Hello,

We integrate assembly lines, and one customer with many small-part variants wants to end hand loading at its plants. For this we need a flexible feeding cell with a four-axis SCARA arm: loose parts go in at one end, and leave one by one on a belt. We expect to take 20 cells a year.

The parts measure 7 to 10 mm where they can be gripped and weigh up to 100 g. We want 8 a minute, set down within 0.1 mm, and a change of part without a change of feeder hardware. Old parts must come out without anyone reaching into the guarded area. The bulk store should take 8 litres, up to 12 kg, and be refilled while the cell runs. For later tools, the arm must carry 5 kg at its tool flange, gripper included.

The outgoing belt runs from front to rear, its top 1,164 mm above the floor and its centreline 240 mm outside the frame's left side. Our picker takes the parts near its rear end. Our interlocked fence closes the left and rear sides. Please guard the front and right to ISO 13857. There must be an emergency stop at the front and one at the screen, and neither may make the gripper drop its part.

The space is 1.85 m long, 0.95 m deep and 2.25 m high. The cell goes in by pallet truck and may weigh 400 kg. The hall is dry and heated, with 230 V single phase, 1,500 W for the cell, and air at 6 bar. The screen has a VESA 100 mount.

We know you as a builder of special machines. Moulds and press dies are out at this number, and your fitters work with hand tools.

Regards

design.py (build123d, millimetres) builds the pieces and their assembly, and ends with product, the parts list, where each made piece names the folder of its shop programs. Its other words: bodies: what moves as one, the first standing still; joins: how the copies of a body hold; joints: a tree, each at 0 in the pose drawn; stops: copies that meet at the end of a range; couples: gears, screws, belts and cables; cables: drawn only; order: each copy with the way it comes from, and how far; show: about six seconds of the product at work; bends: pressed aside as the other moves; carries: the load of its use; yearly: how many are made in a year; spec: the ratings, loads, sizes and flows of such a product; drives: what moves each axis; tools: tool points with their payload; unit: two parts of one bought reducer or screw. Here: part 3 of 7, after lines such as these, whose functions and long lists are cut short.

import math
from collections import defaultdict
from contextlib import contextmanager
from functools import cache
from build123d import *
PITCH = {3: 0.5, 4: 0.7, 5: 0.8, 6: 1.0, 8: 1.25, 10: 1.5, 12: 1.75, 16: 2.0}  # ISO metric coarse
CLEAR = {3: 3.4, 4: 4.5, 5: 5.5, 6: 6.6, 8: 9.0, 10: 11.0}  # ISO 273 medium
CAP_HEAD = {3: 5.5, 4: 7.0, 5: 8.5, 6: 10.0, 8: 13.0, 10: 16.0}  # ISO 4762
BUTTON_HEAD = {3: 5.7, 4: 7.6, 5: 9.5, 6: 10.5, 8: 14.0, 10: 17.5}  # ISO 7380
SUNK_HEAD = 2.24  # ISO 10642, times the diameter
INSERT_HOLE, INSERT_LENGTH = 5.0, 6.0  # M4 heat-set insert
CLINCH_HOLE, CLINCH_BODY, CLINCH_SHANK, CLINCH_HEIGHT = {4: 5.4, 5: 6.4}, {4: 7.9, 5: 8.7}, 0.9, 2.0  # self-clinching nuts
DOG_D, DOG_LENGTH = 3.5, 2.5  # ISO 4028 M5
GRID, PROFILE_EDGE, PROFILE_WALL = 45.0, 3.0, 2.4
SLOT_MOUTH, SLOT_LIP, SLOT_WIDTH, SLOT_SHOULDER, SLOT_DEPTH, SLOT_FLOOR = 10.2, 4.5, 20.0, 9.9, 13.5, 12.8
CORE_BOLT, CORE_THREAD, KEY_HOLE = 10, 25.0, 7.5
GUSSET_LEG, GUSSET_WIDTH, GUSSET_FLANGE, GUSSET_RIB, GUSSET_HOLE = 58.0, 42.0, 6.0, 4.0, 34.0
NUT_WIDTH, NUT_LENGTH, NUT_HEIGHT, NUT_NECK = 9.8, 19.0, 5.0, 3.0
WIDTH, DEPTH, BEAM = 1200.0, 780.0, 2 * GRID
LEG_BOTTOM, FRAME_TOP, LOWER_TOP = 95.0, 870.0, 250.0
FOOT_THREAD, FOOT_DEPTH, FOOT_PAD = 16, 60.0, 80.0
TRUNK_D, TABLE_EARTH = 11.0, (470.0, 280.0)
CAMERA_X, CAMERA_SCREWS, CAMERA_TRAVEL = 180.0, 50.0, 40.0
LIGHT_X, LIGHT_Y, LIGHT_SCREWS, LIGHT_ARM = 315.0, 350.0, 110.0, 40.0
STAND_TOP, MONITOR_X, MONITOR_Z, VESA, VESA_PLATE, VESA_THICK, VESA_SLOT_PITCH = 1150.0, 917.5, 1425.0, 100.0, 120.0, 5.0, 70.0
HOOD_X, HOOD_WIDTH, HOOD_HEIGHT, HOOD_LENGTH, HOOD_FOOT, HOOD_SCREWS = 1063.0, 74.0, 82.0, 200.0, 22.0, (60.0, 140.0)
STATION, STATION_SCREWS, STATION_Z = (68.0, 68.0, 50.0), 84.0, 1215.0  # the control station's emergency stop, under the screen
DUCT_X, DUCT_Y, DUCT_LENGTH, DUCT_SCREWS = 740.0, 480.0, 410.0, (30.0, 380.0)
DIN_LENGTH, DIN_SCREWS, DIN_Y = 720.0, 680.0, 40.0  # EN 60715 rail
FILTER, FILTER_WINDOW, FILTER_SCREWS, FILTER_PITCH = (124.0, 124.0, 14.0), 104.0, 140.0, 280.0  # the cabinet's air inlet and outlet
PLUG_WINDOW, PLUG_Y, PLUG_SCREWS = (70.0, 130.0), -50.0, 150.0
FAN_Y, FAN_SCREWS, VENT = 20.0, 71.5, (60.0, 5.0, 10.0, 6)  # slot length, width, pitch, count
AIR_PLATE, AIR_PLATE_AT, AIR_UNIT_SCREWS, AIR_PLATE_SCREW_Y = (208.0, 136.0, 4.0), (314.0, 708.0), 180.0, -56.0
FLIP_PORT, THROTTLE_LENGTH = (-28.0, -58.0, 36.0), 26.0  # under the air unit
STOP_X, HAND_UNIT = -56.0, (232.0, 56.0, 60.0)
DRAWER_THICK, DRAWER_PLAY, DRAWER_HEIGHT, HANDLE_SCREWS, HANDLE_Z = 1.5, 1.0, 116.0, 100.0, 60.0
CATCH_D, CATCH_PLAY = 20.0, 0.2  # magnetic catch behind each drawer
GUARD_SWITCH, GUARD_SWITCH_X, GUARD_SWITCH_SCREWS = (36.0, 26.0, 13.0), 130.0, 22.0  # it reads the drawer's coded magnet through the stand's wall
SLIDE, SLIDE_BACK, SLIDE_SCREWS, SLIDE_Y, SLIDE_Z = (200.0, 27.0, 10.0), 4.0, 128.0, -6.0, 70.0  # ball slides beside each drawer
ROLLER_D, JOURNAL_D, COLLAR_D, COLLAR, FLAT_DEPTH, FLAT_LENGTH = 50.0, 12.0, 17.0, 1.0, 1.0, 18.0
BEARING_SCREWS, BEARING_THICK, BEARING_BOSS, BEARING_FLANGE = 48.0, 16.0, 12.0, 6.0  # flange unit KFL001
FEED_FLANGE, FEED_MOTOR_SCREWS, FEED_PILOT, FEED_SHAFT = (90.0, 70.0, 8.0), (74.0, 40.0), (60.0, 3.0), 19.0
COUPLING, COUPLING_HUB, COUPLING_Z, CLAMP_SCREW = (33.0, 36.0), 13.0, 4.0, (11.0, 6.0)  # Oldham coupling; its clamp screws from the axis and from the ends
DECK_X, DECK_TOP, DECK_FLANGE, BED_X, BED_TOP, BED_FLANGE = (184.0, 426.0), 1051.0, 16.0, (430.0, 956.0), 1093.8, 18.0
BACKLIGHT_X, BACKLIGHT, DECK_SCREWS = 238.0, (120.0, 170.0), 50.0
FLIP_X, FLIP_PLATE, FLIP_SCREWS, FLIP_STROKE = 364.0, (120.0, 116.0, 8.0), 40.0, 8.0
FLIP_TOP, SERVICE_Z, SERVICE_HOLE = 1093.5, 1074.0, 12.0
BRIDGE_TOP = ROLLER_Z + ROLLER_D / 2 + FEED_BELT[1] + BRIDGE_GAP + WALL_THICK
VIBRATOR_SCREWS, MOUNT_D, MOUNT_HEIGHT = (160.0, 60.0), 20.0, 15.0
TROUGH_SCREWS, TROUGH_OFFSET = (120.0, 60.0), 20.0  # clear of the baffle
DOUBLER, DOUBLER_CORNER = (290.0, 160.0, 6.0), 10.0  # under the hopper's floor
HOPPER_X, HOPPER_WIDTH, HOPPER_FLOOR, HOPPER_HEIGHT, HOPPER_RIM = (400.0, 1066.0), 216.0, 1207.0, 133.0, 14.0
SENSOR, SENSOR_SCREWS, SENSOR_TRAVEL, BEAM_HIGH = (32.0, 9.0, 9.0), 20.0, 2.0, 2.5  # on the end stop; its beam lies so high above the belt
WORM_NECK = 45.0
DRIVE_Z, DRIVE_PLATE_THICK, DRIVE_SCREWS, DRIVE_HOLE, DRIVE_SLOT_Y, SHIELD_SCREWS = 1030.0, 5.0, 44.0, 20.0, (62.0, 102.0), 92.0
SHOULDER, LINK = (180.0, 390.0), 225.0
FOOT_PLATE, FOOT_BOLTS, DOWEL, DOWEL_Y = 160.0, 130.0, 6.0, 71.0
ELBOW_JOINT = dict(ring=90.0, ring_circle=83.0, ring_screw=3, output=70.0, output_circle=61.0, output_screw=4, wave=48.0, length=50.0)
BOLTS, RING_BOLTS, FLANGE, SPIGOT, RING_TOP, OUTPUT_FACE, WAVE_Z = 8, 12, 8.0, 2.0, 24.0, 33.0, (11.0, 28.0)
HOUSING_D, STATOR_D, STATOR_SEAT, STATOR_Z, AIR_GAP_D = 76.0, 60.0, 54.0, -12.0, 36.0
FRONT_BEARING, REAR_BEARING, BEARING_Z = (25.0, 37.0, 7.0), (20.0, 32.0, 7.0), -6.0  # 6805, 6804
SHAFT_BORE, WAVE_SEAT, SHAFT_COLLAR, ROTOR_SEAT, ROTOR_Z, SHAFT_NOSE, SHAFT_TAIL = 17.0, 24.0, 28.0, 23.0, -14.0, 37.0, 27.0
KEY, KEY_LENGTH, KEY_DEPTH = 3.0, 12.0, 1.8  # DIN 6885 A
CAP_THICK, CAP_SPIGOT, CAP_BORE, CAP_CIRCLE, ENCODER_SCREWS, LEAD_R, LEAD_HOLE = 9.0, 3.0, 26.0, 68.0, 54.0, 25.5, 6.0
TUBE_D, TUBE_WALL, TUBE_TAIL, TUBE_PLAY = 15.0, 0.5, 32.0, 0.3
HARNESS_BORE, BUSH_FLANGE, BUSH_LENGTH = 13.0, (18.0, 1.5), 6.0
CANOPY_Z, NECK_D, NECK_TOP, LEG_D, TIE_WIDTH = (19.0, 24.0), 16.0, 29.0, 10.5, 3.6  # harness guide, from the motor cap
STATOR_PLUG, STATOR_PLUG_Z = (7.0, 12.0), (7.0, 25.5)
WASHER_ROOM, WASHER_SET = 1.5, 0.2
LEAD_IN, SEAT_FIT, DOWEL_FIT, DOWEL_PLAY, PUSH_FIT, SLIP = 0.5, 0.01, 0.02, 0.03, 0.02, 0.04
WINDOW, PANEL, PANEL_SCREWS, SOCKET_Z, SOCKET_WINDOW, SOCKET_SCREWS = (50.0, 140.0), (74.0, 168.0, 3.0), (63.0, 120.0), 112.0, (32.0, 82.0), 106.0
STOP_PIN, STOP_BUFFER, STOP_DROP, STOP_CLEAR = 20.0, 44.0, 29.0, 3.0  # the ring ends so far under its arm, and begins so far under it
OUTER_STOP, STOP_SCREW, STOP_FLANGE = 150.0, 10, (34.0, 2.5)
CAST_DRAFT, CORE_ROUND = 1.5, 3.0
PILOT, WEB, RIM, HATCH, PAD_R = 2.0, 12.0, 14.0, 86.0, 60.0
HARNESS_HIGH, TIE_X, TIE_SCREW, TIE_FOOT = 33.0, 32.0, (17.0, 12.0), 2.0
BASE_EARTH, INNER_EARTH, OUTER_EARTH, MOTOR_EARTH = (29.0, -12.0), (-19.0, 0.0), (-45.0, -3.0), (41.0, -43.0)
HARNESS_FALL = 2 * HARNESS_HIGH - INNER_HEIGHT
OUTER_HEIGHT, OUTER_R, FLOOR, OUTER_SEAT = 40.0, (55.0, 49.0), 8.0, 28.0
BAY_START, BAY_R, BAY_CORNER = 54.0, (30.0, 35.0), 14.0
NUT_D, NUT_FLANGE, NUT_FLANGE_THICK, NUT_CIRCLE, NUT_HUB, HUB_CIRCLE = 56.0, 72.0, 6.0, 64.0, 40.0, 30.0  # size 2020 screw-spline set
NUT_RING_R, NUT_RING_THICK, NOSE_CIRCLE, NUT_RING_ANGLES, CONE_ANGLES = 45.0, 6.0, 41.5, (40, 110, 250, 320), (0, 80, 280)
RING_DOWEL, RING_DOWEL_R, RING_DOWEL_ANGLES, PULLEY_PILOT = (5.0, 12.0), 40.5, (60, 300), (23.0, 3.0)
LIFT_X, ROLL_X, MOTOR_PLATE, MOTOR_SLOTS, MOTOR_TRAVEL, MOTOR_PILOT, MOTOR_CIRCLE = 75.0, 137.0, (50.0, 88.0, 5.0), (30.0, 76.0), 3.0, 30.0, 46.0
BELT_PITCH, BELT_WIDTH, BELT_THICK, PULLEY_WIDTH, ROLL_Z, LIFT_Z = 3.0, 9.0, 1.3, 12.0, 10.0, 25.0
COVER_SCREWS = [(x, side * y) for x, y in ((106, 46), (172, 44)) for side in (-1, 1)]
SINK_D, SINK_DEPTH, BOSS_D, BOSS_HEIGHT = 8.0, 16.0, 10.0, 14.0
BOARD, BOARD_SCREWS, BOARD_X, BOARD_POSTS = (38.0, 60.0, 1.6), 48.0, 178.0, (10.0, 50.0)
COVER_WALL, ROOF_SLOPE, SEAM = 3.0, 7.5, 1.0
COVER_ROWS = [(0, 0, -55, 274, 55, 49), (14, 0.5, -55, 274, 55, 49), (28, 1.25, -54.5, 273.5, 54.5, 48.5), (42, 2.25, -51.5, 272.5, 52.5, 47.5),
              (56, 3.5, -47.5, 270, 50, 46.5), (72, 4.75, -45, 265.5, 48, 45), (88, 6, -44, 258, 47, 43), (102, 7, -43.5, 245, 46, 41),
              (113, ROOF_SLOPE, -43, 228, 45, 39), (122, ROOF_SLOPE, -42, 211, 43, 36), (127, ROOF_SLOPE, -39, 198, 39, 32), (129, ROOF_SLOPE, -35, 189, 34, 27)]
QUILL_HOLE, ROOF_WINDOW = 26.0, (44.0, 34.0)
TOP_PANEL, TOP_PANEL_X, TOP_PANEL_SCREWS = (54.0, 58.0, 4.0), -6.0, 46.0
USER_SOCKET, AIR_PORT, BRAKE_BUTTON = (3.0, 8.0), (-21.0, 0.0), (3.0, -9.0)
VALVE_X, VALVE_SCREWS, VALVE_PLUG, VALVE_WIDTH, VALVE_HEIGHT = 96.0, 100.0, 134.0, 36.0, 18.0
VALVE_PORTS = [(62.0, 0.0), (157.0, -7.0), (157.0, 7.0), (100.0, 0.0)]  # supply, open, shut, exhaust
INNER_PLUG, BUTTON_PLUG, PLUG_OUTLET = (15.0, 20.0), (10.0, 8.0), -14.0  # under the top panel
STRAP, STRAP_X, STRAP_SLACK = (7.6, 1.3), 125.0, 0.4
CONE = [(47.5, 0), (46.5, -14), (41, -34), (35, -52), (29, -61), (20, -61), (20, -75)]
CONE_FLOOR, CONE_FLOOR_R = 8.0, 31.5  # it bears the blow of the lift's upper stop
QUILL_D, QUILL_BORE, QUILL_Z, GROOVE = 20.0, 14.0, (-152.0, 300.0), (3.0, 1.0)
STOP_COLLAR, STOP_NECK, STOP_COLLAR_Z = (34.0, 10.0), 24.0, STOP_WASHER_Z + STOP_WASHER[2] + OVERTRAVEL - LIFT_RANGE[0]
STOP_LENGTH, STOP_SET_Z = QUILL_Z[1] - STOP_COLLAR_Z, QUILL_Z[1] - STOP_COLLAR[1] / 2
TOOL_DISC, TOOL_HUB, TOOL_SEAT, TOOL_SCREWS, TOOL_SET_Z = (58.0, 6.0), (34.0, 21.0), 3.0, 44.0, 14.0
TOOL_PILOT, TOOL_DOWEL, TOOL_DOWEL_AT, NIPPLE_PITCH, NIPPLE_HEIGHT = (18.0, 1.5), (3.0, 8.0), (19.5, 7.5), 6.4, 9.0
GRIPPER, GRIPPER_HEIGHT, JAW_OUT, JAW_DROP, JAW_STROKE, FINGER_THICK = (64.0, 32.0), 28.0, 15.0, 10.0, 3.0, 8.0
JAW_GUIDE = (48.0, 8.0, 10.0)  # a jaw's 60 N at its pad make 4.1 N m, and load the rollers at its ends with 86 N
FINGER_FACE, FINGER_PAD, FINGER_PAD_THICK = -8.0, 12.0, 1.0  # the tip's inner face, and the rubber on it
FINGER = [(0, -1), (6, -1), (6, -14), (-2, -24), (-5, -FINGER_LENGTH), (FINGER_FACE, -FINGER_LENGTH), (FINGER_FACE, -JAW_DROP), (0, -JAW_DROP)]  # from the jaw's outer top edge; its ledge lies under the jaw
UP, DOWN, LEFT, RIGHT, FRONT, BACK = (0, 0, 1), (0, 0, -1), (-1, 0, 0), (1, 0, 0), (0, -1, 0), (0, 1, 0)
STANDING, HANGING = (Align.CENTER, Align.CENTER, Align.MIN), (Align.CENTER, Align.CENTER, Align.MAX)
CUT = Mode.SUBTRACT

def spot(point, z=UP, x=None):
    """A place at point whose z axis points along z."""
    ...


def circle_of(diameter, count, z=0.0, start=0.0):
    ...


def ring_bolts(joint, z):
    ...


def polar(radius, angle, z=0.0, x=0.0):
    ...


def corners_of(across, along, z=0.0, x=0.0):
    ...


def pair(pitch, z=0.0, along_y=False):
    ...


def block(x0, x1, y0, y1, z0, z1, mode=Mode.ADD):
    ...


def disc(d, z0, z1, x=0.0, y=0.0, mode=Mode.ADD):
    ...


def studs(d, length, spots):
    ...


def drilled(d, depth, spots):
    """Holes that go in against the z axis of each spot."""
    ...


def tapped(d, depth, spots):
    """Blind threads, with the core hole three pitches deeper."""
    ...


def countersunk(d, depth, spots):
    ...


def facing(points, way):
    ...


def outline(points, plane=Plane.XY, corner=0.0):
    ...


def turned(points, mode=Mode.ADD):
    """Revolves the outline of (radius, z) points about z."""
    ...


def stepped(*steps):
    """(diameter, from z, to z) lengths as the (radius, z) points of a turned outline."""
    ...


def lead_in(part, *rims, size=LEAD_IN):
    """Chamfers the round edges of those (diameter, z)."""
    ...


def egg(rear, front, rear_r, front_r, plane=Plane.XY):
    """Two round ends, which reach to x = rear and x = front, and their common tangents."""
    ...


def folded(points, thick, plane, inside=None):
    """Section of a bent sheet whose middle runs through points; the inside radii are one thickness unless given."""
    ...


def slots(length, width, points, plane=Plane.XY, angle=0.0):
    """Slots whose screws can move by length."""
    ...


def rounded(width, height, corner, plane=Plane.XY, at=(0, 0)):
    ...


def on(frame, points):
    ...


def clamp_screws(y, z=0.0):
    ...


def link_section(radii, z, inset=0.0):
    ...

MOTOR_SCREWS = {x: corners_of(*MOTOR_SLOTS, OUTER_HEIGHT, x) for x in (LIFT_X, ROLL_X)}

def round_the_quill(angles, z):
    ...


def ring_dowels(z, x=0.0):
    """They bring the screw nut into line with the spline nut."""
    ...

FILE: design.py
def bay_section(z):
    """The open bay for belts and pulleys"""
    start, (rear, front) = BAY_START, BAY_R
    with BuildSketch(Plane.XY.offset(z)) as bay:
        with BuildLine():
            FilletPolyline((LINK, front), (start, rear), (start, -rear), (LINK, -front), radius=BAY_CORNER)
            TangentArc((LINK, -front), (LINK, front), tangent=(LINK - start, rear - front))
        make_face()
    return bay.sketch


def outer_arm_bay(top):
    with BuildPart() as bay:
        extrude(bay_section(FLOOR), top - FLOOR, dir=UP, taper=-CAST_DRAFT)
        fillet(bay.edges().group_by(Axis.Z)[0], 3)
    return bay.part


def outer_arm_body(stock=0.0):
    """The outside as cast, drafted from its rim, with stock on the rim and the underside."""
    with BuildPart() as body:
        extrude(link_section(OUTER_R, OUTER_HEIGHT), OUTER_HEIGHT + stock, dir=DOWN, taper=CAST_DRAFT)
        if stock:
            extrude(link_section(OUTER_R, OUTER_HEIGHT), stock, dir=UP, taper=CAST_DRAFT)
    return body.part


def make_outer_arm():
    joint, top = ELBOW_JOINT, OUTER_HEIGHT
    under = lambda points: facing([(p[0], p[1], 0) for p in points], DOWN)
    with BuildPart() as arm:
        add(outer_arm_body())
        add(outer_arm_bay(top), mode=CUT)
        drilled(joint["ring"] + 0.4, OUTER_SEAT, under([(0, 0)]))
        drilled(HOUSING_D, top, under([(0, 0)]))
        drilled(NUT_D, FLOOR, under([(LINK, 0)]))
        lead_in(arm, (HOUSING_D, OUTER_SEAT), (NUT_D, 0))
        drilled(joint["ring_screw"], top - OUTER_SEAT, ring_bolts(joint, top))
        drilled(4, FLOOR + 3, under(polar(NUT_CIRCLE / 2, angle, x=LINK) for angle in (45, 135, 225, 315)))
        countersunk(STOP_SCREW, FLOOR, [(OUTER_STOP, 0, FLOOR)])
        drilled(RING_DOWEL[0] - DOWEL_FIT, top, ring_dowels(top, LINK))
        tapped(4, 13, MOTOR_SCREWS[LIFT_X] + MOTOR_SCREWS[ROLL_X] + round_the_quill(NUT_RING_ANGLES, top))
        tapped(4, 7.5, [(*OUTER_EARTH, top), (*MOTOR_EARTH, top)])
        for holes in (under(COVER_SCREWS), round_the_quill(CONE_ANGLES, top)):
            drilled(CLEAR[4], top, holes)
            drilled(SINK_D, SINK_DEPTH, holes)
    return arm.part


def make_elbow_stop_pin():
    """Its flange spreads the blow over the outer arm's floor, and its screw comes from inside; z from the flange's face"""
    flange, thick = STOP_FLANGE
    with BuildPart() as pin:
        turned([(0, 0), *stepped((flange, 0, thick), (STOP_PIN - SLIP, thick, STOP_DROP)), (0, STOP_DROP)])
        lead_in(pin, (STOP_PIN, STOP_DROP))
        drilled(STOP_SCREW, STOP_DROP, [(0, 0, STOP_DROP)])
    return pin.part


@cache
def make_motor_plate():
    """Its slots tension the belt"""
    t = MOTOR_PLATE[2]
    with BuildPart() as plate:
        extrude(rounded(*MOTOR_PLATE[:2], 5), t)
        drilled(MOTOR_PILOT + 0.3, t, [(0, 0, t)])
        countersunk(4, t, facing(circle_of(MOTOR_CIRCLE, 2, 0, 45), DOWN))  # the lift belt runs under them
        extrude(slots(MOTOR_TRAVEL, CLEAR[4], corners_of(*MOTOR_SLOTS)), t, mode=CUT)
    return plate.part


def make_nut_ring():
    """Carries the screw nut above the pulleys, and the junction board on its tab"""
    t, tab = NUT_RING_THICK, BOARD_X - LINK
    with BuildPart() as ring:
        with BuildSketch() as blank:
            Circle(NUT_RING_R)
            with Locations(((tab - 7) / 2, 0)):
                RectangleRounded(7 - tab, BOARD_SCREWS + 14, 5)
            fillet([v for v in blank.vertices() if abs(math.hypot(v.X, v.Y) - NUT_RING_R) < 0.01 and v.X < 0], 6)
        extrude(amount=t)
        drilled(NUT_D, t, [(0, 0, t)])
        drilled(4, t, circle_of(NUT_CIRCLE, 4, t))
        drilled(CLEAR[4], t, [polar(NOSE_CIRCLE, angle, t) for angle in NUT_RING_ANGLES])
        drilled(RING_DOWEL[0] + DOWEL_PLAY, t, ring_dowels(t))
        drilled(3, t, [(tab, y, t) for _, y, _ in pair(BOARD_SCREWS, 0, True)])
    return ring.part


def cover_section(height, slope, rear, front, rear_r, front_r, inset=0.0):
    stretch = 1 / math.cos(math.radians(slope))
    return egg((rear + inset) * stretch, (front - inset) * stretch, rear_r - inset, front_r - inset, Plane(Pos(0, 0, height) * Rot(0, slope, 0)))


ROOF = Pos(0, 0, COVER_ROWS[-1][0]) * Rot(0, ROOF_SLOPE, 0)
ROOF_INSERTS = [(TOP_PANEL_X, y, 0) for _, y, _ in pair(TOP_PANEL_SCREWS, 0, True)] + [(VALVE_X + x, 0, 0) for x, _, _ in pair(VALVE_SCREWS)]


def cover_room():
    """Rows of the inside: one wall in from the outside, measured square to the nose's slope."""
    rows = []
    for before, row, after in zip([COVER_ROWS[0]] + COVER_ROWS, COVER_ROWS[:-3], COVER_ROWS[1:]):
        run = (before[3] - after[3]) / (after[0] - before[0] - 250 * math.radians(after[1] - before[1]))
        rows.append((*row[:3], row[3] - COVER_WALL * (math.hypot(1, run) - 1), *row[4:]))
    height, slope, rear, front, rear_r, front_r = COVER_ROWS[-3]
    return rows + [(height - 1, slope, rear, front - 3, rear_r, front_r), (COVER_ROWS[-1][0] - COVER_WALL, slope, rear + 3, front - 16, rear_r - 4, front_r - 4)]


def make_arm_cover():
    with BuildPart() as cover:
        loft([cover_section(*row) for row in COVER_ROWS])
        chamfer(cover.faces().sort_by(Axis.Z)[0].edges(), SEAM)
        loft([cover_section(*row, COVER_WALL) for row in cover_room()], mode=CUT)
        feet = [(x, y, 0) for x, y in COVER_SCREWS]
        studs(BOSS_D, BOSS_HEIGHT, feet)
        studs(BOSS_D, INSERT_LENGTH + 3, on(ROOF, [spot((x, y, -1), DOWN) for x, y, _ in ROOF_INSERTS]))
        drilled(INSERT_HOLE, INSERT_LENGTH + 2, facing(feet, DOWN) + on(ROOF, ROOF_INSERTS))
        extrude(rounded(*ROOF_WINDOW, 4, Plane(ROOF), (TOP_PANEL_X, 0)), -COVER_WALL - 1, mode=CUT)
        disc(QUILL_HOLE, 60, COVER_ROWS[-1][0], LINK, mode=CUT)
    return cover.part


def make_top_panel():
    t = TOP_PANEL[2]
    with BuildPart() as panel:
        extrude(rounded(*TOP_PANEL[:2], 14), t)
        drilled(CLEAR[4], t, pair(TOP_PANEL_SCREWS, t, True))
        drilled(12, t, [(x - TOP_PANEL_X, y, t) for x, y in (USER_SOCKET, BRAKE_BUTTON, AIR_PORT)])  # M12 x 1
    return panel.part


def make_nose_cone():
    """z from the underside of the outer arm."""
    bore, floor, wall = QUILL_D / 2 + 1, CONE[4][1] + CONE_FLOOR, COVER_WALL
    with BuildPart() as cone:
        with BuildSketch(Plane.XZ):
            with BuildLine():
                Spline(*CONE[:5])
                Polyline(*CONE[4:], (bore, CONE[-1][1]), (bore, floor), (CONE_FLOOR_R, floor))
                Spline((CONE_FLOOR_R, floor), *[(r - wall, z) for r, z in CONE[2::-1]])
                Line((CONE[0][0] - wall, 0), CONE[0])
            make_face()
        revolve(axis=Axis.Z)
        bosses = [polar(NOSE_CIRCLE, angle) for angle in CONE_ANGLES]
        studs(BOSS_D - 1, INSERT_LENGTH + 4, facing(bosses, DOWN))
        drilled(INSERT_HOLE, INSERT_LENGTH + 2, bosses)
    return cone.part


# ================================================================ quill fittings and tool
def make_stop_collar():
    """Its neck dives through the cover and lands on the washer of the screw nut's bumper; z from the neck's end."""
    d, head = STOP_COLLAR[0], STOP_LENGTH - STOP_COLLAR[1]
    with BuildPart() as collar:
        turned(stepped((STOP_NECK, 0, head), (d, head, STOP_LENGTH), (QUILL_D, STOP_LENGTH, 0)))
        lead_in(collar, (STOP_NECK, 0), (d, head), (d, STOP_LENGTH), (QUILL_D, 0), (QUILL_D, STOP_LENGTH))
        drilled(5, d, [spot((0, d / 2, STOP_SET_Z - STOP_COLLAR_Z), BACK)])
    return collar.part


def make_tool_flange():
    """Takes the quill's 20 mm h7 end; a pilot and a dowel locate the gripper. z from the gripper's face."""
    pilot, end = TOOL_PILOT[0] - PUSH_FIT, -TOOL_PILOT[1]
    with BuildPart() as flange:
        turned(stepped((pilot, end, 0), (TOOL_DISC[0], 0, TOOL_DISC[1]), (TOOL_HUB[0], TOOL_DISC[1], TOOL_HUB[1]), (QUILL_D, TOOL_HUB[1], TOOL_SEAT), (QUILL_BORE, TOOL_SEAT, end)))
        lead_in(flange, (pilot, end), (TOOL_DISC[0], 0), TOOL_DISC, TOOL_HUB, (QUILL_D, TOOL_HUB[1]))
        drilled(TOOL_DOWEL[0] - DOWEL_FIT, TOOL_DISC[1], [(*TOOL_DOWEL_AT, TOOL_DISC[1])])
        drilled(CLEAR[3], TOOL_DISC[1], pair(TOOL_SCREWS, TOOL_DISC[1]))
        drilled(5, TOOL_HUB[0], [spot((0, TOOL_HUB[0] / 2, TOOL_SET_Z), BACK)])
    return flange.part


@cache
def make_finger():
    with BuildPart() as finger:
        extrude(outline(FINGER, Plane.XZ), FINGER_THICK / 2, both=True)
        for (x, z), radius in ((FINGER[-1], 3), (FINGER[3], 10)):
            fillet(finger.edges().filter_by(Axis.Y).sort_by_distance((x, 0, z))[0], radius)
        drilled(CLEAR[3], FINGER[1][0], [spot((FINGER[1][0], 0, -JAW_DROP / 2), RIGHT)])
    return finger.part


@cache
def make_finger_pad():
    """Lies flat, x along the finger"""
    with BuildPart() as pad:
        extrude(rounded(FINGER_PAD, FINGER_THICK, 0.5), FINGER_PAD_THICK)
    return pad.part


# ================================================================ standard parts
def hexagon(across_flats, z0, z1, mode=Mode.ADD):
    with BuildSketch(Plane.XY.offset(z0)) as sketch:
        RegularPolygon(across_flats / 2, 6, major_radius=False)
    extrude(sketch.sketch, z1 - z0, mode=mode)


@cache
def make_screw(kind, d, length):
    key, tip = {3: 2.5, 4: 3, 5: 4, 6: 5, 8: 6, 10: 8}[d], min(0.12 * d, 0.6)
    head, top = {
        "Cap": ([(d / 2, 0), (CAP_HEAD[d] / 2, 0), (CAP_HEAD[d] / 2, 0.9 * d), (0.45 * CAP_HEAD[d], d)], d),
        "Button": ([(d / 2, 0), (BUTTON_HEAD[d] / 2, 0), (BUTTON_HEAD[d] / 2, 0.08 * d), (0.45 * BUTTON_HEAD[d], 0.22 * d), (0.39 * d, 0.55 * d)], 0.55 * d),
        "Countersunk": ([(d / 2, -0.62 * d), (SUNK_HEAD * d / 2, 0)], 0),
        "Set": ([(d / 2, 0)], 0),
    }[kind]
    with BuildPart() as screw:
        turned([(0, -length), (d / 2 - tip, -length), (d / 2, tip - length), *head, (0, top)])
        hexagon({"Cap": key, "Set": d / 2}.get(kind, 0.62 * d), top - 0.45 * d, top, CUT)
    return screw.part


@cache
def make_slot_nut(d):
    """Goes in along the slot's mouth and turns a quarter under its lips; z from the profile's face."""
    with BuildPart() as nut:
        disc(NUT_LENGTH, -SLOT_LIP - NUT_HEIGHT, -SLOT_LIP)
        block(-NUT_WIDTH / 2, NUT_WIDTH / 2, -NUT_LENGTH, NUT_LENGTH, -SLOT_DEPTH, 0, Mode.INTERSECT)
        disc(NUT_WIDTH - 0.2, -SLOT_LIP, NUT_NECK - SLOT_LIP)
        drilled(d, SLOT_DEPTH, [(0, 0, 0)])
    return nut.part


@cache
def make_clinch_nut(d):
    """z from the sheet's far face."""
    with BuildPart() as nut:
        turned(stepped((CLINCH_HOLE[d], -CLINCH_SHANK, 0), (CLINCH_BODY[d], 0, CLINCH_HEIGHT), (d, CLINCH_HEIGHT, -CLINCH_SHANK)))
    return nut.part


DOG_SCREW = 10.0


@cache
def make_dog_screw():
    with BuildPart() as screw:
        turned([(0, -DOG_SCREW), *stepped((DOG_D, -DOG_SCREW, DOG_LENGTH - DOG_SCREW), (5, DOG_LENGTH - DOG_SCREW, 0)), (0, 0)])
        hexagon(2.5, -2.5, 0, CUT)
    return screw.part


@cache
def make_gusset():
    leg, t, side = GUSSET_LEG, GUSSET_FLANGE, GUSSET_WIDTH / 2
    with BuildPart() as gusset:
        extrude(outline([(0, 0), (leg, 0), (leg, t), (0.4 * leg, 0.4 * leg), (t, leg), (0, leg)], Plane.XZ), side, both=True)
        block(t, leg, GUSSET_RIB - side, side - GUSSET_RIB, t, leg, CUT)
        drilled(CLEAR[8], t, [(GUSSET_HOLE, 0, t), spot((t, 0, GUSSET_HOLE), RIGHT)])
    return gusset.part


@cache
def make_end_cap():
    with BuildPart() as cap:
        extrude(rounded(GRID, GRID, PROFILE_EDGE), 3)
        disc(CORE_BOLT - PITCH[CORE_BOLT] + SLIP, -12, 0)
    return cap.part


@cache
def make_wide_end_cap():
    with BuildPart() as cap:
        extrude(rounded(BEAM, GRID, PROFILE_EDGE), 3)
        studs(CORE_BOLT - PITCH[CORE_BOLT] + SLIP, 12, facing(pair(GRID), DOWN))
    return cap.part


FOOT_TOP = LEG_BOTTOM + 45


@cache
def make_foot_pad():
    with BuildPart() as pad:
        turned([(0, 0), (FOOT_PAD / 2, 0), (FOOT_PAD / 2, 7), (15, 18), (8, 18), (8, 10), (0, 10)])
    return pad.part


@cache
def make_foot_stem():
    with BuildPart() as stem:
        disc(FOOT_THREAD, 10, FOOT_TOP)
        hexagon(17, 20, 30)
    return stem.part


@cache
def make_nut(d, across_flats, height):
    with BuildPart() as nut:
        hexagon(across_flats, 0, height)
        disc(d, 0, height, mode=CUT)
    return nut.part


def make_cable_clip():
    """Its hammer foot turns a quarter in the slot, which runs along x."""
    with BuildPart() as clip:
        add(make_slot_nut(4))
        disc(NUT_WIDTH, -SLOT_LIP - NUT_HEIGHT, 0)
        extrude(rounded(24, 20, 3), 10)
        block(-4, 4, -10, 10, 4, 7, CUT)
    return clip.part


@cache
def make_ring(bore, outside, width):
    """A bearing ring, a shaft seal, a washer, a stator or a rotor, standing on z = 0."""
    with BuildPart() as ring:
        turned(stepped((outside, 0, width), (bore, width, 0)))
    return ring.part


@cache
def make_o_ring(bore, cord):
    with BuildPart() as ring:
        Torus((bore + cord) / 2, cord / 2)
    return ring.part


@cache
def make_wave_washer():
    """Four waves; drawn WASHER_SET into the bearing that it presses on."""
    thick, outside, bore = 0.3, REAR_BEARING[1] - 0.5, CAP_BORE + 1
    swing, period = (WASHER_ROOM + WASHER_SET - thick) / 2, (outside + bore) / 4
    wave = [(k * period / 8, swing * (1 + math.cos(k * math.pi / 4))) for k in range(-10, 11)]
    with BuildPart() as washer:
        extrude(outline(wave + [(x, z + thick) for x, z in wave[::-1]], Plane.XZ), outside, both=True)
        disc(outside, -1, 3, mode=Mode.INTERSECT)
        disc(bore, -1, 3, mode=CUT)
    return washer.part


@cache
def make_catch(wall):
    """A magnet or its striker: a boss through the wall, under a flange on z = 0."""
    with BuildPart() as catch:
        disc(CATCH_D, -wall, 0)
        disc(CATCH_D + 6, 0, 1.5)
    return catch.part


@cache
def make_dowel(d, length, relieved=False):
    """The relieved one forgives an error in the distance between the two."""
    with BuildPart() as pin:
        disc(d, 0, length)
        lead_in(pin, (d, 0), (d, length))
        if relieved:
            with Locations(*pair(2 * DOWEL - 1.5, 10, True)):
                Box(DOWEL, DOWEL, 10, align=STANDING, mode=CUT)
    return pin.part


@cache
def make_insert():
    with BuildPart() as insert:
        turned(stepped((INSERT_HOLE, -INSERT_LENGTH, 0), (4, 0, -INSERT_LENGTH)))
    return insert.part


@cache
def make_standoff(length):
    with BuildPart() as post:
        hexagon(5.5, 0, length)
        disc(3, -6, 0)
        drilled(3, 7, [(0, 0, length)])
    return post.part


@cache
def make_grommet(hole, wall, bore):
    with BuildPart() as grommet:
        turned(stepped((hole + 1.2, -2, 0), (hole, 0, wall), (hole + 6, wall, wall + 2), (bore, wall + 2, -2)))
    return grommet.part


def make_ferrite():
    with BuildPart() as ferrite:
        turned(stepped((20, 0, 5), (32, 5, 43), (20, 43, 48), (TRUNK_D, 48, 0)))
    return ferrite.part


LUG_BARREL = (0, 16, 2.5)


@cache
def make_earth_lug():
    with BuildPart() as lug:
        extrude(slots(8, 8, [(0, 4)], angle=90), 1.5)
        studs(5, 8, [spot(LUG_BARREL, FRONT)])
        drilled(4.3, 1.5, [(0, 0, 1.5)])
    return lug.part


@cache
def make_cable_tie():
    """On its screw mount; z from the web under a hatch, x along the harness."""
    middle = HARNESS_HIGH - HARNESS_FALL * TIE_X / LINK - PILOT - WEB
    with BuildPart() as tie:
        with BuildSketch() as foot:
            SlotCenterPoint(((TIE_X + TIE_SCREW[0]) / 2, TIE_SCREW[1] / 2), TIE_SCREW, 6)
        extrude(foot.sketch, TIE_FOOT)
        block(TIE_X - 1.8, TIE_X + 1.8, -2, 2, 0, middle)
        studs(14.6, 3.6, [spot((TIE_X - 1.8, 0, middle), RIGHT)])
        drilled(12.6, 3.6, [spot((TIE_X + 1.8, 0, middle), RIGHT)])
        drilled(CLEAR[3], TIE_FOOT, [(*TIE_SCREW, TIE_FOOT)])
    return tie.part


@cache
def make_tube_bush():
    """Its round mouth keeps the harness off the tube's edge; z from the tube's end."""
    flange, thick = BUSH_FLANGE
    with BuildPart() as bush:
        turned(stepped((TUBE_D - 2 * TUBE_WALL + SLIP, -BUSH_LENGTH, 0), (flange, 0, thick), (HARNESS_BORE, thick, -BUSH_LENGTH)))
        fillet(bush.edges().group_by(Axis.Z)[-1].sort_by(SortBy.RADIUS)[0], thick - 0.2)
    return bush.part


@cache
def make_stator_plug():
    (width, length), (low, high) = STATOR_PLUG, STATOR_PLUG_Z
    with BuildPart() as plug:
        extrude(rounded(width, length, 0.5, Plane.XY.offset(low)), high - low)
        extrude(rounded(width + 2, length + 3, 1, Plane.XY.offset(CANOPY_Z[1])), high - CANOPY_Z[1])
    return plug.part


@cache
def make_slide_track():
    """Back on z = 0, x along the drawer's way; the balls aren't drawn"""
    length, height, thick = SLIDE
    with BuildPart() as track:
        Box(length, height, thick - 1, align=STANDING)
        block(-length, length, 4.9 - height / 2, height / 2 - 4.9, SLIDE_BACK, thick, CUT)
        block(-length, length, 2.9 - height / 2, height / 2 - 2.9, SLIDE_BACK, SLIDE_BACK + 3.2, CUT)
        drilled(4, SLIDE_BACK, pair(SLIDE_SCREWS, SLIDE_BACK))
    return track.part


@cache
def make_slide_runner():
    length, height, thick = SLIDE
    with BuildPart() as runner:
        block(-length / 2, length / 2, 5 - height / 2, height / 2 - 5, SLIDE_BACK + 0.1, thick)
        block(-length / 2, length / 2, 3 - height / 2, height / 2 - 3, SLIDE_BACK + 0.1, SLIDE_BACK + 3.1)
        drilled(4, thick, pair(SLIDE_SCREWS, thick))
    return runner.part


@cache
def make_rubber_mount():
    with BuildPart() as mount:
        disc(MOUNT_D, 0, MOUNT_HEIGHT)
        disc(6, MOUNT_HEIGHT, MOUNT_HEIGHT + 10)
        drilled(6, 7, [spot((0, 0, 0), DOWN)])
    return mount.part


@cache
def make_handle():
    with BuildPart() as handle:
        with BuildSketch() as bow:
            Polygon((-60, 0), (-42, 0), (-42, 22), (42, 22), (42, 0), (60, 0), (58, 34), (-58, 34), align=None)
            fillet([v for v in bow.vertices() if v.Y > 1], 6)
        extrude(amount=11, both=True)
        drilled(5, 12, facing(pair(HANDLE_SCREWS), FRONT))
    return handle.part


@cache
def make_flange_bearing():
    with BuildPart() as housing:
        with BuildSketch() as flange:
            Polygon((-36, 0), (0, -21), (36, 0), (0, 21), align=None)
            fillet(flange.vertices(), 7)
            with Locations(*pair(BEARING_SCREWS)):
                Circle(7.5)
        extrude(amount=BEARING_FLANGE)
        disc(34, 0, BEARING_BOSS)
        disc(20.1, 0, BEARING_THICK, mode=CUT)
        drilled(7, BEARING_FLANGE, pair(BEARING_SCREWS, BEARING_FLANGE))
    return housing.part


def pulley_radius(teeth, pitch=BELT_PITCH):
    return teeth * pitch / (2 * math.pi) - BELT_THICK / 2


def toothed_wheel(teeth, pitch=BELT_PITCH, flanged=True):
    """A timing pulley from z = 0."""
    r = pulley_radius(teeth, pitch)
    with BuildSketch() as rim:
        Circle(r)
        with PolarLocations(r, teeth):
            Circle(0.3 * pitch, mode=CUT)
    extrude(rim.sketch, PULLEY_WIDTH)
    if flanged:
        disc(2 * r + 4, 0, 1)
        disc(2 * r + 4, PULLEY_WIDTH - 1, PULLEY_WIDTH)


HUB_SCREW_Z = PULLEY_WIDTH + 3.5


@cache
def make_shaft_pulley(teeth, pitch, bore, screw, flanged=True):
    with BuildPart() as pulley:
        toothed_wheel(teeth, pitch, flanged)
        disc(2 * bore, PULLEY_WIDTH, PULLEY_WIDTH + 7)
        disc(bore + 0.02, 0, PULLEY_WIDTH + 7, mode=CUT)
        drilled(screw, bore, [spot((bore, 0, HUB_SCREW_Z), RIGHT)])
    return pulley.part


@cache
def make_nut_pulley(teeth):
    with BuildPart() as pulley:
        toothed_wheel(teeth)
        disc(QUILL_D + 1.5, 0, PULLEY_WIDTH, mode=CUT)
        disc(PULLEY_PILOT[0] + PUSH_FIT, 0, PULLEY_PILOT[1] + 0.5, mode=CUT)
        drilled(CLEAR[3], PULLEY_WIDTH, circle_of(HUB_CIRCLE, 4, PULLEY_WIDTH, 45))
        drilled(6, 3.5, circle_of(HUB_CIRCLE, 4, PULLEY_WIDTH, 45))
    return pulley.part


def make_belt(distance, first, second, width, thick):
    """Round two wheels of those radii, on the origin and along x."""
    with BuildPart() as belt:
        extrude(egg(-first - thick, distance + second + thick, first + thick, second + thick), width / 2, both=True)
        extrude(egg(-first, distance + second, first, second), width / 2, both=True, mode=CUT)
    return belt.part


@cache
def make_flatted_shaft(d, start, end):
    """The turning part of a motor; its flat looks along x."""
    with BuildPart() as shaft:
        disc(d, start, end)
        block(d / 2 - d / 12, d, -d, d, max(end - 30, 3), end, CUT)
    return shaft.part


# ================================================================ bought units of the arm
O_RING_CORD, O_RING_GROOVE = 1.5, (2.1, 1.15)


def o_ring_bore(joint):
    return joint["wave"] + 3


def o_ring_groove(joint, z0, z1):
    middle = o_ring_bore(joint) + O_RING_CORD
    turned(stepped((middle + O_RING_GROOVE[0], z0, z1), (middle - O_RING_GROOVE[0], z1, z0)), CUT)


def make_reducer_ring(joint):
    """Flexspline brim and outer ring of the crossed-roller bearing."""
    with BuildPart() as ring:
        turned(stepped((joint["ring"], FLANGE, RING_TOP), (joint["output"] + 0.1, RING_TOP, WAVE_Z[0]), (joint["wave"] + 1, WAVE_Z[0], FLANGE)))
        o_ring_groove(joint, FLANGE, FLANGE + O_RING_GROOVE[1])
        drilled(CLEAR[joint["ring_screw"]], RING_TOP, ring_bolts(joint, RING_TOP))
    return ring.part


def make_reducer_output(joint):
    """Circular spline and inner ring of the crossed-roller bearing."""
    with BuildPart() as output:
        turned(stepped((joint["output"] - SLIP, WAVE_Z[0] + 0.1, OUTPUT_FACE), (joint["wave"] + 1, OUTPUT_FACE, WAVE_Z[0] + 0.1)))
        o_ring_groove(joint, OUTPUT_FACE - O_RING_GROOVE[1], OUTPUT_FACE)
        drilled(joint["output_screw"], 12, circle_of(joint["output_circle"], BOLTS, OUTPUT_FACE, 22.5))
    return output.part


def make_wave_generator(joint):
    with BuildPart() as wave:
        turned(stepped((34, WAVE_Z[0], 16), (joint["wave"], 16, WAVE_Z[1]), (WAVE_SEAT, WAVE_Z[1], WAVE_Z[0])))
        block(0, WAVE_SEAT / 2 - KEY_DEPTH + KEY + 0.2, -KEY / 2, KEY / 2, *WAVE_Z, CUT)
    return wave.part


@cache
def make_key():
    with BuildPart() as key:
        extrude(slots(KEY_LENGTH - KEY, KEY, [(0, 0)]), KEY)
    return key.part


ENCODER_HEIGHT, ENCODER_EAR, ENCODER_SET_Z = 12.0, 3.0, 15.0


@cache
def make_encoder():
    with BuildPart() as encoder:
        disc(42, 0, ENCODER_HEIGHT)
        extrude(slots(ENCODER_SCREWS, 9, [(0, 0)], angle=90), ENCODER_EAR)
        disc(27.2, 0, ENCODER_HEIGHT, mode=CUT)
        drilled(CLEAR[3], ENCODER_EAR, pair(ENCODER_SCREWS, ENCODER_EAR, True))
    return encoder.part


@cache
def make_encoder_hub():
    with BuildPart() as hub:
        turned(stepped((27, 1, SHAFT_TAIL - CAP_THICK), (REAR_BEARING[0] + 0.02, SHAFT_TAIL - CAP_THICK, 1)))
        drilled(3, 6, [spot((13.5, 0, ENCODER_SET_Z), RIGHT)])
    return hub.part


LIFT_MOTOR, ROLL_MOTOR = (100.0, 82.0, 27.0), (92.0, 55.0, 35.0)  # length, height of the plugs, length of the shaft


def make_servo(length, plugs, _):
    """40 mm frame; flange on z = 0, shaft along z, a power plug with an earth pin on one side and an encoder plug on the other."""
    with BuildPart() as motor:
        extrude(rounded(40, 40, 5), -length)
        disc(MOTOR_PILOT, 0, 2.5)
        block(-8, 8, -31, 31, -plugs - 6, -plugs + 6)
        disc(8.1, -40, 2.5, mode=CUT)
        drilled(4, 9, circle_of(MOTOR_CIRCLE, 2, 0, -45))
    return motor.part


def make_nut_housing(low, high, start):
    """Outer ring of a rotary nut's angular-contact bearing; its flange stands on z = 0."""
    with BuildPart() as housing:
        disc(NUT_D - SLIP, low, high)
        disc(NUT_FLANGE, 0, NUT_FLANGE_THICK)
        disc(NUT_HUB + 0.1, low, high, mode=CUT)
        drilled(CLEAR[4], NUT_FLANGE_THICK, circle_of(NUT_CIRCLE, 4, NUT_FLANGE_THICK, start))
    return housing.part


def make_rotary_nut(length, ribs):
    """z from the face that takes the pulley on its pilot; a spline nut's ball rows run in the quill's grooves."""
    with BuildPart() as nut:
        turned(stepped((PULLEY_PILOT[0], -PULLEY_PILOT[1], 0), (NUT_HUB, 0, length), (QUILL_D + 0.05, length, -PULLEY_PILOT[1])))
        if ribs:
            for side in (-1, 1):
                with Locations((side * (QUILL_D / 2 + 0.05), 0, 0)):
                    Box(2 * GROOVE[1], GROOVE[0] - 0.06, length, align=STANDING)
        drilled(3, 10, facing(circle_of(HUB_CIRCLE, 4, 0, 45), DOWN))
    return nut.part


def make_quill():
    with BuildPart() as quill:
        turned(stepped((QUILL_D - 0.02, *QUILL_Z), (QUILL_BORE, *QUILL_Z[::-1])))
        lead_in(quill, (QUILL_D, QUILL_Z[0]), (QUILL_D, QUILL_Z[1]))
        with Locations(*pair(QUILL_D, QUILL_Z[0])):
            Box(2 * GROOVE[1], GROOVE[0], QUILL_Z[1] - QUILL_Z[0], align=STANDING, mode=CUT)
        drilled(DOG_D + DOWEL_PLAY, QUILL_D, [spot((0, QUILL_D / 2, z), BACK) for z in (QUILL_Z[0] - TOOL_SEAT + TOOL_SET_Z, STOP_SET_Z)])
    return quill.part


GRIPPER_RECESS = TOOL_PILOT[1] + 0.5
GRIPPER_PORTS = pair(NIPPLE_PITCH, -GRIPPER_RECESS, True)


def make_gripper():
    reach, side = JAW_GUIDE[0] / 2 + JAW_STROKE + 1, JAW_GUIDE[1] + 0.05
    with BuildPart() as gripper:
        extrude(rounded(*GRIPPER, 4), -GRIPPER_HEIGHT)
        block(-reach, reach, -side, side, -GRIPPER_HEIGHT, JAW_GUIDE[2] + 0.05 - GRIPPER_HEIGHT, CUT)
        drilled(3, 9, pair(TOOL_SCREWS))
        drilled(TOOL_PILOT[0], GRIPPER_RECESS, [(0, 0, 0)])
        drilled(TOOL_DOWEL[0] + DOWEL_PLAY, 5, [(*TOOL_DOWEL_AT, 0)])
        drilled(3, 4, GRIPPER_PORTS)
    return gripper.part


@cache
def make_hose_nipple():
    with BuildPart() as nipple:
        disc(3, -3, NIPPLE_HEIGHT)
        hexagon(4.5, 0, 3)
        disc(1.2, -3, NIPPLE_HEIGHT, mode=CUT)
    return nipple.part


@cache
def make_gripper_jaw():
    """z from the gripper's underside; the two racks lie side by side, and their rollers aren't drawn"""
    with BuildPart() as jaw:
        block(JAW_STROKE + 2, JAW_OUT, -5, 5, -JAW_DROP, -0.1)
        chamfer(jaw.edges().sort_by_distance((JAW_OUT, 0, -JAW_DROP))[0], 3)
        block(-JAW_GUIDE[0] / 2, JAW_GUIDE[0] / 2, 0.5, JAW_GUIDE[1], 0.6, JAW_GUIDE[2])
        block(JAW_STROKE + 2, JAW_OUT, 0.5, 5, -0.1, 1)
        drilled(3, 8, [spot((JAW_OUT, 0, -JAW_DROP / 2), RIGHT)])
    return jaw.part


SOCKET_BACK, PLUG_EXIT = 14.0, (0.0, -62.0, 38.0)


def make_base_socket():
    with BuildPart() as socket:
        extrude(rounded(44, SOCKET_SCREWS + 12, 4), 4)
        extrude(rounded(38, 90, 4), 20)
        block(-15, 15, -40, 40, -SOCKET_BACK, 0)
        drilled(CLEAR[4], 4, pair(SOCKET_SCREWS, 4, True))
    return socket.part


def make_base_plug():
    with BuildPart() as plug:
        extrude(outline([(-46, 20), (-46, 52), (8, 58), (44, 44), (74, 44), (74, 20)], Plane.YZ, 5), 20, both=True)
        studs(24, 16, [spot((0, PLUG_EXIT[1] + 16, PLUG_EXIT[2]), FRONT)])
    return plug.part


def make_valve_block():
    with BuildPart() as valve:
        extrude(rounded(136, VALVE_WIDTH, 3), VALVE_HEIGHT)
        drilled(CLEAR[4], VALVE_HEIGHT, pair(VALVE_SCREWS, VALVE_HEIGHT))
        drilled(SINK_D, 4, pair(VALVE_SCREWS, VALVE_HEIGHT))
        drilled(5, 6, [(x - VALVE_X, y, VALVE_HEIGHT) for x, y in VALVE_PORTS])
        drilled(8, 7, [(VALVE_PLUG - VALVE_X, 0, VALVE_HEIGHT)])
    return valve.part


FITTING, PLUG_HEIGHT, SOCKET_THREAD, BUTTON_BACK = 34.0, 48.0, 11.0, 14.0


@cache
def make_air_fitting():
    with BuildPart() as fitting:
        disc(5, -4, 0)
        hexagon(8, 0, 6)
        disc(9, 6, FITTING)
        disc(2.5, -4, FITTING, mode=CUT)
    return fitting.part


UNION_END = 18.0


def make_air_union():
    with BuildPart() as union:
        turned(stepped((12, -UNION_END, 0), (10, 0, UNION_END), (2.5, UNION_END, -UNION_END)))
        hexagon(14, 0, 4)
        disc(2.5, 0, 4, mode=CUT)
    return union.part


def make_silencer():
    with BuildPart() as silencer:
        turned([(0, -4), *stepped((5, -4, 0), (8, 0, 52), (3.5, 52, 74)), (0, 74)])
        hexagon(8, 0, 6)
    return silencer.part


@cache
def make_round_plug(thread, d, length):
    with BuildPart() as plug:
        turned([(0, -length), *stepped((thread, -length, 0), (d, 0, 32)), (0.3 * d, 38), (0.3 * d, PLUG_HEIGHT), (0, PLUG_HEIGHT)])
    return plug.part


def make_brake_button():
    with BuildPart() as button:
        turned([(0, -BUTTON_BACK), *stepped((12, -BUTTON_BACK, 0), (14, 0, 2), (9, 2, 5)), (0, 5)])
    return button.part


def make_button_plug():
    with BuildPart() as plug:
        disc(BUTTON_PLUG[0], -BUTTON_PLUG[1], 0)
    return plug.part


def make_inner_plug():
    """Screws onto the back of the user socket; z from the panel's underside."""
    with BuildPart() as plug:
        disc(INNER_PLUG[0], -INNER_PLUG[1], 0)
        drilled(12, SOCKET_THREAD - TOP_PANEL[2] + 1, [(0, 0, 0)])
    return plug.part


def make_strap():
    """Runs round the outer arm, its cover and the valve block, just short of the elbow's stop; z from the arm's underside."""
    (width, thick), slope = STRAP, math.radians(ROOF_SLOPE)
    x, side = STRAP_X - width / 2, []
    for height, tilt, rear, front, rear_r, front_r in COVER_ROWS[:-1]:
        half = rear_r + (front_r - rear_r) * (x - rear - rear_r) / (front - front_r - rear - rear_r)
        side.append((half + STRAP_SLACK + thick / 2, OUTER_HEIGHT + height - x * math.tan(math.radians(tilt)) + STRAP_SLACK))
    top = OUTER_HEIGHT + COVER_ROWS[-1][0] - x * math.tan(slope) + VALVE_HEIGHT / math.cos(slope) + thick / 2
    side = [(side[0][0], -thick / 2), *side[1:], (VALVE_WIDTH / 2 + thick, top)]
    line = [(0, top), *[(-y, z) for y, z in side[::-1]], *side, (2 * thick, top)]
    with BuildPart() as strap:
        extrude(folded(line, thick, Plane.YZ.offset(x), [STRAP_SLACK] * len(line)), width, dir=RIGHT)
        block(x - 1, x + width + 1, -4, 6, top - thick / 4, top + 6)
    return strap.part


# ================================================================ bought units of the cell
def make_feed_motor():
    """Flange on z = 0; its pilot enters the lantern."""
    width, height, thick = FEED_FLANGE
    with BuildPart() as motor:
        extrude(rounded(width, height, 7), thick)
        disc(FEED_PILOT[0] - SLIP, -FEED_PILOT[1], 0)
        disc(62, thick, 60)
        extrude(rounded(58, 58, 8, Plane.XY.offset(60)), 80)
        disc(JOURNAL_D + 0.1, -FEED_PILOT[1], 32, mode=CUT)
        drilled(CLEAR[5], thick, corners_of(*FEED_MOTOR_SCREWS, thick))
    return motor.part


def make_feed_coupling():
    """Two clamp hubs, whose bores have the shafts' flat; the disc between them slides, and is drawn as one with them"""
    (d, length), flat = COUPLING, JOURNAL_D / 2 - FLAT_DEPTH
    with BuildPart() as coupling:
        disc(d - 2, 0, length)
        for low in (0, length - COUPLING_HUB):
            disc(d, low, low + COUPLING_HUB)
            block(-d, 0, -0.5, 0.5, low, low + COUPLING_HUB, CUT)
        with BuildSketch() as bore:
            Circle(JOURNAL_D / 2)
            with Locations((flat + JOURNAL_D / 2, 0)):
                Rectangle(JOURNAL_D, JOURNAL_D, mode=CUT)
        extrude(bore.sketch, length, mode=CUT)
        drilled(CAP_HEAD[4], d / 2 - 9, clamp_screws(d / 2))
    return coupling.part


def make_backlight():
    with BuildPart() as light:
        extrude(rounded(*BACKLIGHT, 4), FLIP_TOP - DECK_TOP)
        drilled(4, 9, facing(pair(DECK_SCREWS, 0, True), DOWN))
    return light.part


CYLINDER_HEIGHT, YOKE_TOP = 28.0, FLIP_TOP - FLIP_PLATE[2] - DECK_TOP


def make_flip_cylinder():
    with BuildPart() as cylinder:
        extrude(rounded(70, 70, 4), CYLINDER_HEIGHT)
        drilled(20.1, CYLINDER_HEIGHT - 3, [(0, 0, CYLINDER_HEIGHT)])
        drilled(8.1, CYLINDER_HEIGHT - 3, pair(50, CYLINDER_HEIGHT))
        drilled(4, 9, facing(pair(DECK_SCREWS, 0, True), DOWN))
    return cylinder.part


def make_flip_yoke():
    with BuildPart() as yoke:
        block(-34, 34, -25, 25, CYLINDER_HEIGHT + 0.2, YOKE_TOP)
        disc(20, 4, CYLINDER_HEIGHT + 1)
        studs(8, CYLINDER_HEIGHT - 3, pair(50, 4))
        drilled(4, YOKE_TOP - CYLINDER_HEIGHT, pair(FLIP_SCREWS, YOKE_TOP))
    return yoke.part


VIBRATOR_HEIGHT = HOPPER_FLOOR - DOUBLER[2] - BRIDGE_TOP - MOUNT_HEIGHT


def make_vibrator():
    with BuildPart() as vibrator:
        extrude(rounded(210, 110, 6), VIBRATOR_HEIGHT - 16)
        block(-95, 95, -25.05, 25.05, 22, VIBRATOR_HEIGHT, CUT)
        drilled(6, 13, facing(corners_of(*VIBRATOR_SCREWS), DOWN))
    return vibrator.part


def make_vibrator_table():
    with BuildPart() as table:
        block(-100, 100, -48, 48, VIBRATOR_HEIGHT - 14, VIBRATOR_HEIGHT)
        block(-93, 93, -25, 25, 24, VIBRATOR_HEIGHT - 14)
        drilled(6, 13, corners_of(*TROUGH_SCREWS, VIBRATOR_HEIGHT, TROUGH_OFFSET))
    return table.part


def make_worm_box():
    with BuildPart() as box:
        extrude(rounded(60, 60, 8), -12)
        disc(36, -WORM_NECK, 0)
        extrude(rounded(66, 80, 8, Plane.XY.offset(-WORM_NECK), (0, 8)), -58)
        disc(JOURNAL_D + 0.1, -45, 0, mode=CUT)
        drilled(5, 11, corners_of(DRIVE_SCREWS, DRIVE_SCREWS))
    return box.part


def make_conveyor_motor():
    with BuildPart() as motor:
        studs(56, 140, [spot((33, 18, -WORM_NECK - 30), RIGHT)])
        block(100, 160, -8, 44, -WORM_NECK - 80, -WORM_NECK - 50)
    return motor.part


def make_part_sensor():
    """Lies flat and looks along x, across the belt; its slots set the beam's height."""
    length, height, thick = SENSOR
    with BuildPart() as sensor:
        extrude(rounded(length, height, 1.5), thick)
        extrude(slots(SENSOR_TRAVEL, CLEAR[3], pair(SENSOR_SCREWS), angle=90), thick, mode=CUT)
        drilled(4, 0.5, [spot((length / 2, 0, thick / 2), RIGHT)])
    return sensor.part


def make_camera():
    with BuildPart() as camera:
        extrude(rounded(84, 60, 6), -45)
        turned([(0, -87), *stepped((28, -87, -72), (25, -72, -66), (28, -66, -52), (22, -52, -45)), (0, -45)])
        drilled(6, 11, pair(CAMERA_SCREWS))
    return camera.part


def make_top_light():
    with BuildPart() as light:
        extrude(outline([(-76, 0), (76, 0), (70, -40), (8, -40), (4, -22), (-4, -22), (-8, -40), (-76, -40)], Plane.XZ), 20, both=True)
        drilled(6, 11, pair(LIGHT_SCREWS))
    return light.part


def make_monitor():
    """Back on z = 0, screen toward z."""
    with BuildPart() as monitor:
        loft([rounded(270, 146, 4), rounded(384, 244, 4, Plane.XY.offset(40))], ruled=True)
        extrude(rounded(390, 250, 5, Plane.XY.offset(40)), 26)
        block(-170, 170, -104, 104, 64, 66, CUT)
        block(-50, 50, 84, 108, 0, 32, CUT)
        with GridLocations(2 * 168, 14, 2, 7):  # vents
            with Locations((0, 28, 0)):
                Box(18, 4, 33, align=STANDING, mode=CUT)
        drilled(4, 10, facing(corners_of(VESA, VESA), DOWN))
    return monitor.part


def make_monitor_supply():
    with BuildPart() as supply:
        block(-26, 26, 20, 180, -48, 0)
        drilled(4, 9, [(0, y, 0) for y in HOOD_SCREWS])
    return supply.part


def make_cable_duct():
    with BuildPart() as duct:
        block(0, DUCT_LENGTH, -30, 30, 0, 55)
        block(0, DUCT_LENGTH, -28, 28, 2, 53, CUT)
        drilled(CLEAR[6], 2, [(x, 0, 2) for x in DUCT_SCREWS])
        drilled(24, 2, [(x, 0, 55) for x in DUCT_SCREWS])
    return duct.part


EAR = 4.0


def eared(width, height, depth, pitch, screw):
    """A case on z = 0 with a screw lug at each end of y."""
    extrude(rounded(width, height, 4), depth)
    extrude(slots(pitch, 16, [(0, 0)], angle=90), EAR)
    drilled(CLEAR[screw], EAR, pair(pitch, EAR, True))


@cache
def make_box(width, height, depth, pitch, screw):
    with BuildPart() as box:
        eared(width, height, depth, pitch, screw)
        extrude(rounded(width - 12, height - 12, 2, Plane.XY.offset(depth)), -1, mode=CUT)
    return box.part


def make_knob_box(width, height, depth, pitch, screw, knob):
    with BuildPart() as box:
        eared(width, height, depth, pitch, screw)
        studs(30, 12, [knob])
    return box.part


@cache
def make_filter_grille():
    """Its mat isn't drawn"""
    with BuildPart() as grille:
        eared(*FILTER, FILTER_SCREWS, 4)
        with GridLocations(0, 10, 1, 10):
            Box(FILTER_WINDOW, 6, FILTER[2], align=STANDING, mode=CUT)
    return grille.part


def make_air_unit():
    """Filter, regulator, gauge, dump valve and the flip cylinder's valve in a row along y."""
    with BuildPart() as unit:
        eared(56, 160, 46, AIR_UNIT_SCREWS, 4)
        studs(28, 52, [spot((-28, 14, 26), LEFT)])
        studs(22, 34, [spot((-28, -38, 24), LEFT)])
        disc(36, 46, 58, 0, -38)
        drilled(5, 6, [spot(FLIP_PORT, LEFT)])
    return unit.part


def make_flip_throttle():
    """Meters the air into the flip cylinder, and lets it out freely; its needle has a knob and a lock nut"""
    needle = spot((0, 0, THROTTLE_LENGTH / 2), RIGHT)
    with BuildPart() as throttle:
        disc(5, -4, 0)
        hexagon(10, 0, 5)
        disc(11, 5, THROTTLE_LENGTH)
        studs(8, 10, [needle])
        studs(4, 14, [needle])
        studs(9, 5, [needle * Pos(0, 0, 14)])
        disc(2.5, -4, THROTTLE_LENGTH, mode=CUT)
    return throttle.part


PLUG_POINTS, PLUG_LENGTH = [(x, y, 0) for y in (45, 0, -45) for x in (-18, 18)] + [(0, 22.5, 0)], 55.0  # the last one is the cell's I/O


def make_plug_panel():
    with BuildPart() as panel:
        extrude(rounded(PLUG_WINDOW[0] + 16, PLUG_SCREWS + 14, 4), EAR)
        block(-32, 32, -62, 62, -14, 0)
        studs(26, PLUG_LENGTH - 18, PLUG_POINTS[:-1])
        studs(18, PLUG_LENGTH, PLUG_POINTS[:-1])
        studs(15, PLUG_LENGTH, PLUG_POINTS[-1:])
        drilled(CLEAR[4], EAR, pair(PLUG_SCREWS, EAR, True))
    return panel.part


def make_fan():
    with BuildPart() as fan:
        extrude(rounded(80, 80, 4), 25)
        disc(76, 0, 25, mode=CUT)
        disc(32, 3, 25)
        with PolarLocations(27, 4):
            Box(24, 4, 6, align=STANDING)
        drilled(4, 25, corners_of(FAN_SCREWS, FAN_SCREWS, 25))
    return fan.part


DIN_HEIGHT = 7.5


def make_din_rail():
    with BuildPart() as rail:
        section = [(-17.5, 7.5), (-17.5, 6.5), (-13.5, 6.5), (-13.5, 0), (13.5, 0), (13.5, 6.5), (17.5, 6.5), (17.5, 7.5), (12.5, 7.5), (12.5, 1), (-12.5, 1), (-12.5, 7.5)]
        extrude(outline(section, Plane.YZ), DIN_LENGTH / 2, both=True)
        drilled(CLEAR[4], 1, pair(DIN_SCREWS, 1))
    return rail.part


@cache
def make_rail_device(width, height, depth):
    """Its foot hooks behind the rail's flanges; z from the rail's back."""
    with BuildPart() as device:
        block(-width / 2, width / 2, -height / 2, height / 2, 4, 0.75 * depth)
        block(-width / 2, width / 2, -22, 22, 4, depth)
        block(-width, width, -17.5, 17.5, 6.5, DIN_HEIGHT, CUT)
        block(-width, width, -16.5, 16.5, 4, DIN_HEIGHT, CUT)
    return device.part


def hand_unit_part(x0, x1):
    _, depth, height = HAND_UNIT
    extrude(rounded(depth, height, 14, Plane.YZ.offset(x0), (0, height / 2)), x1 - x0)


def make_hand_unit():
    with BuildPart() as unit:
        hand_unit_part(STOP_X + 22, HAND_UNIT[0] / 2)
        studs(20, 22, [spot((HAND_UNIT[0] / 2, 0, 28), RIGHT)])
        studs(24, 2, [(x, 0, HAND_UNIT[2]) for x in (16, 48)])
    return unit.part


def make_stop_housing():
    with BuildPart() as housing:
        hand_unit_part(-HAND_UNIT[0] / 2, STOP_X + 22)
        fillet(housing.faces().sort_by(Axis.X)[0].edges(), 12)
        drilled(22, 20, [(STOP_X, 0, HAND_UNIT[2])])
    return housing.part


def make_stop_station():
    with BuildPart() as station:
        eared(*STATION, STATION_SCREWS, 5)
        drilled(22, 20, [(0, 0, STATION[2])])
    return station.part


@cache
def make_drawer_switch():
    with BuildPart() as switch:
        extrude(rounded(*GUARD_SWITCH[:2], 3), GUARD_SWITCH[2])
        drilled(3, 9, facing(pair(GUARD_SWITCH_SCREWS), DOWN))
    return switch.part


@cache
def make_stop_button():
    with BuildPart() as button:
        turned([(0, -20), *stepped((22, -20, 8), (32, 8, 22), (38, 22, 40)), (14, 45), (0, 46)])
    return button.part


# ================================================================ pieces
pieces = {}
ANODISED, STAINLESS, CREAM, BLUE, BLACK = "aluminium", "stainless steel", "#f3f1e6 paint", "#2b4178 paint", "#17181a paint"


def made(names, material, finish):
    for name in names.split(", "):
        pieces[name] = {"folder": name.lower().replace(" ", "_"), "material": material, "finish": finish}


def bought(name, sold_as, finish=None, grams=None, *threads, **more):
    given = {"finish": finish, "grams": grams, "threads": [t for group in threads for t in group]}
    pieces[name] = {"bought": sold_as, **{key: value for key, value in given.items() if value}, **more}


def thread(d, length, points, way=DOWN, male=False, pitch=None):
    return [{"male": male, "d": d, "pitch": pitch or PITCH[d], "from": list(p), "to": list(Vector(p) + Vector(way) * length)} for p in points]


made("Leg, Long rail, Side rail, Wide cross member, Cross member, Service column, Front left post, Front right post, Middle post, Rear right post, Rear left post, "
     "Front roof rail, Side roof rail, Short roof rail, Rear roof rail, Stand post, Stand beam, Monitor post, Conveyor post, Outrigger, Track rail, Hanger, Keel",
     "aluminium 6063-T6", ANODISED)
made("Table plate, Camera bar, Monitor plate, Belt guide, Feed roller, Feed idler, Flip plate, Take up link, End stop, Post filler, Shoulder housing, "
     "Elbow housing, Motor cap, Motor plate, Nut ring, Stop collar, Tool flange", "aluminium 6061-T6", ANODISED)
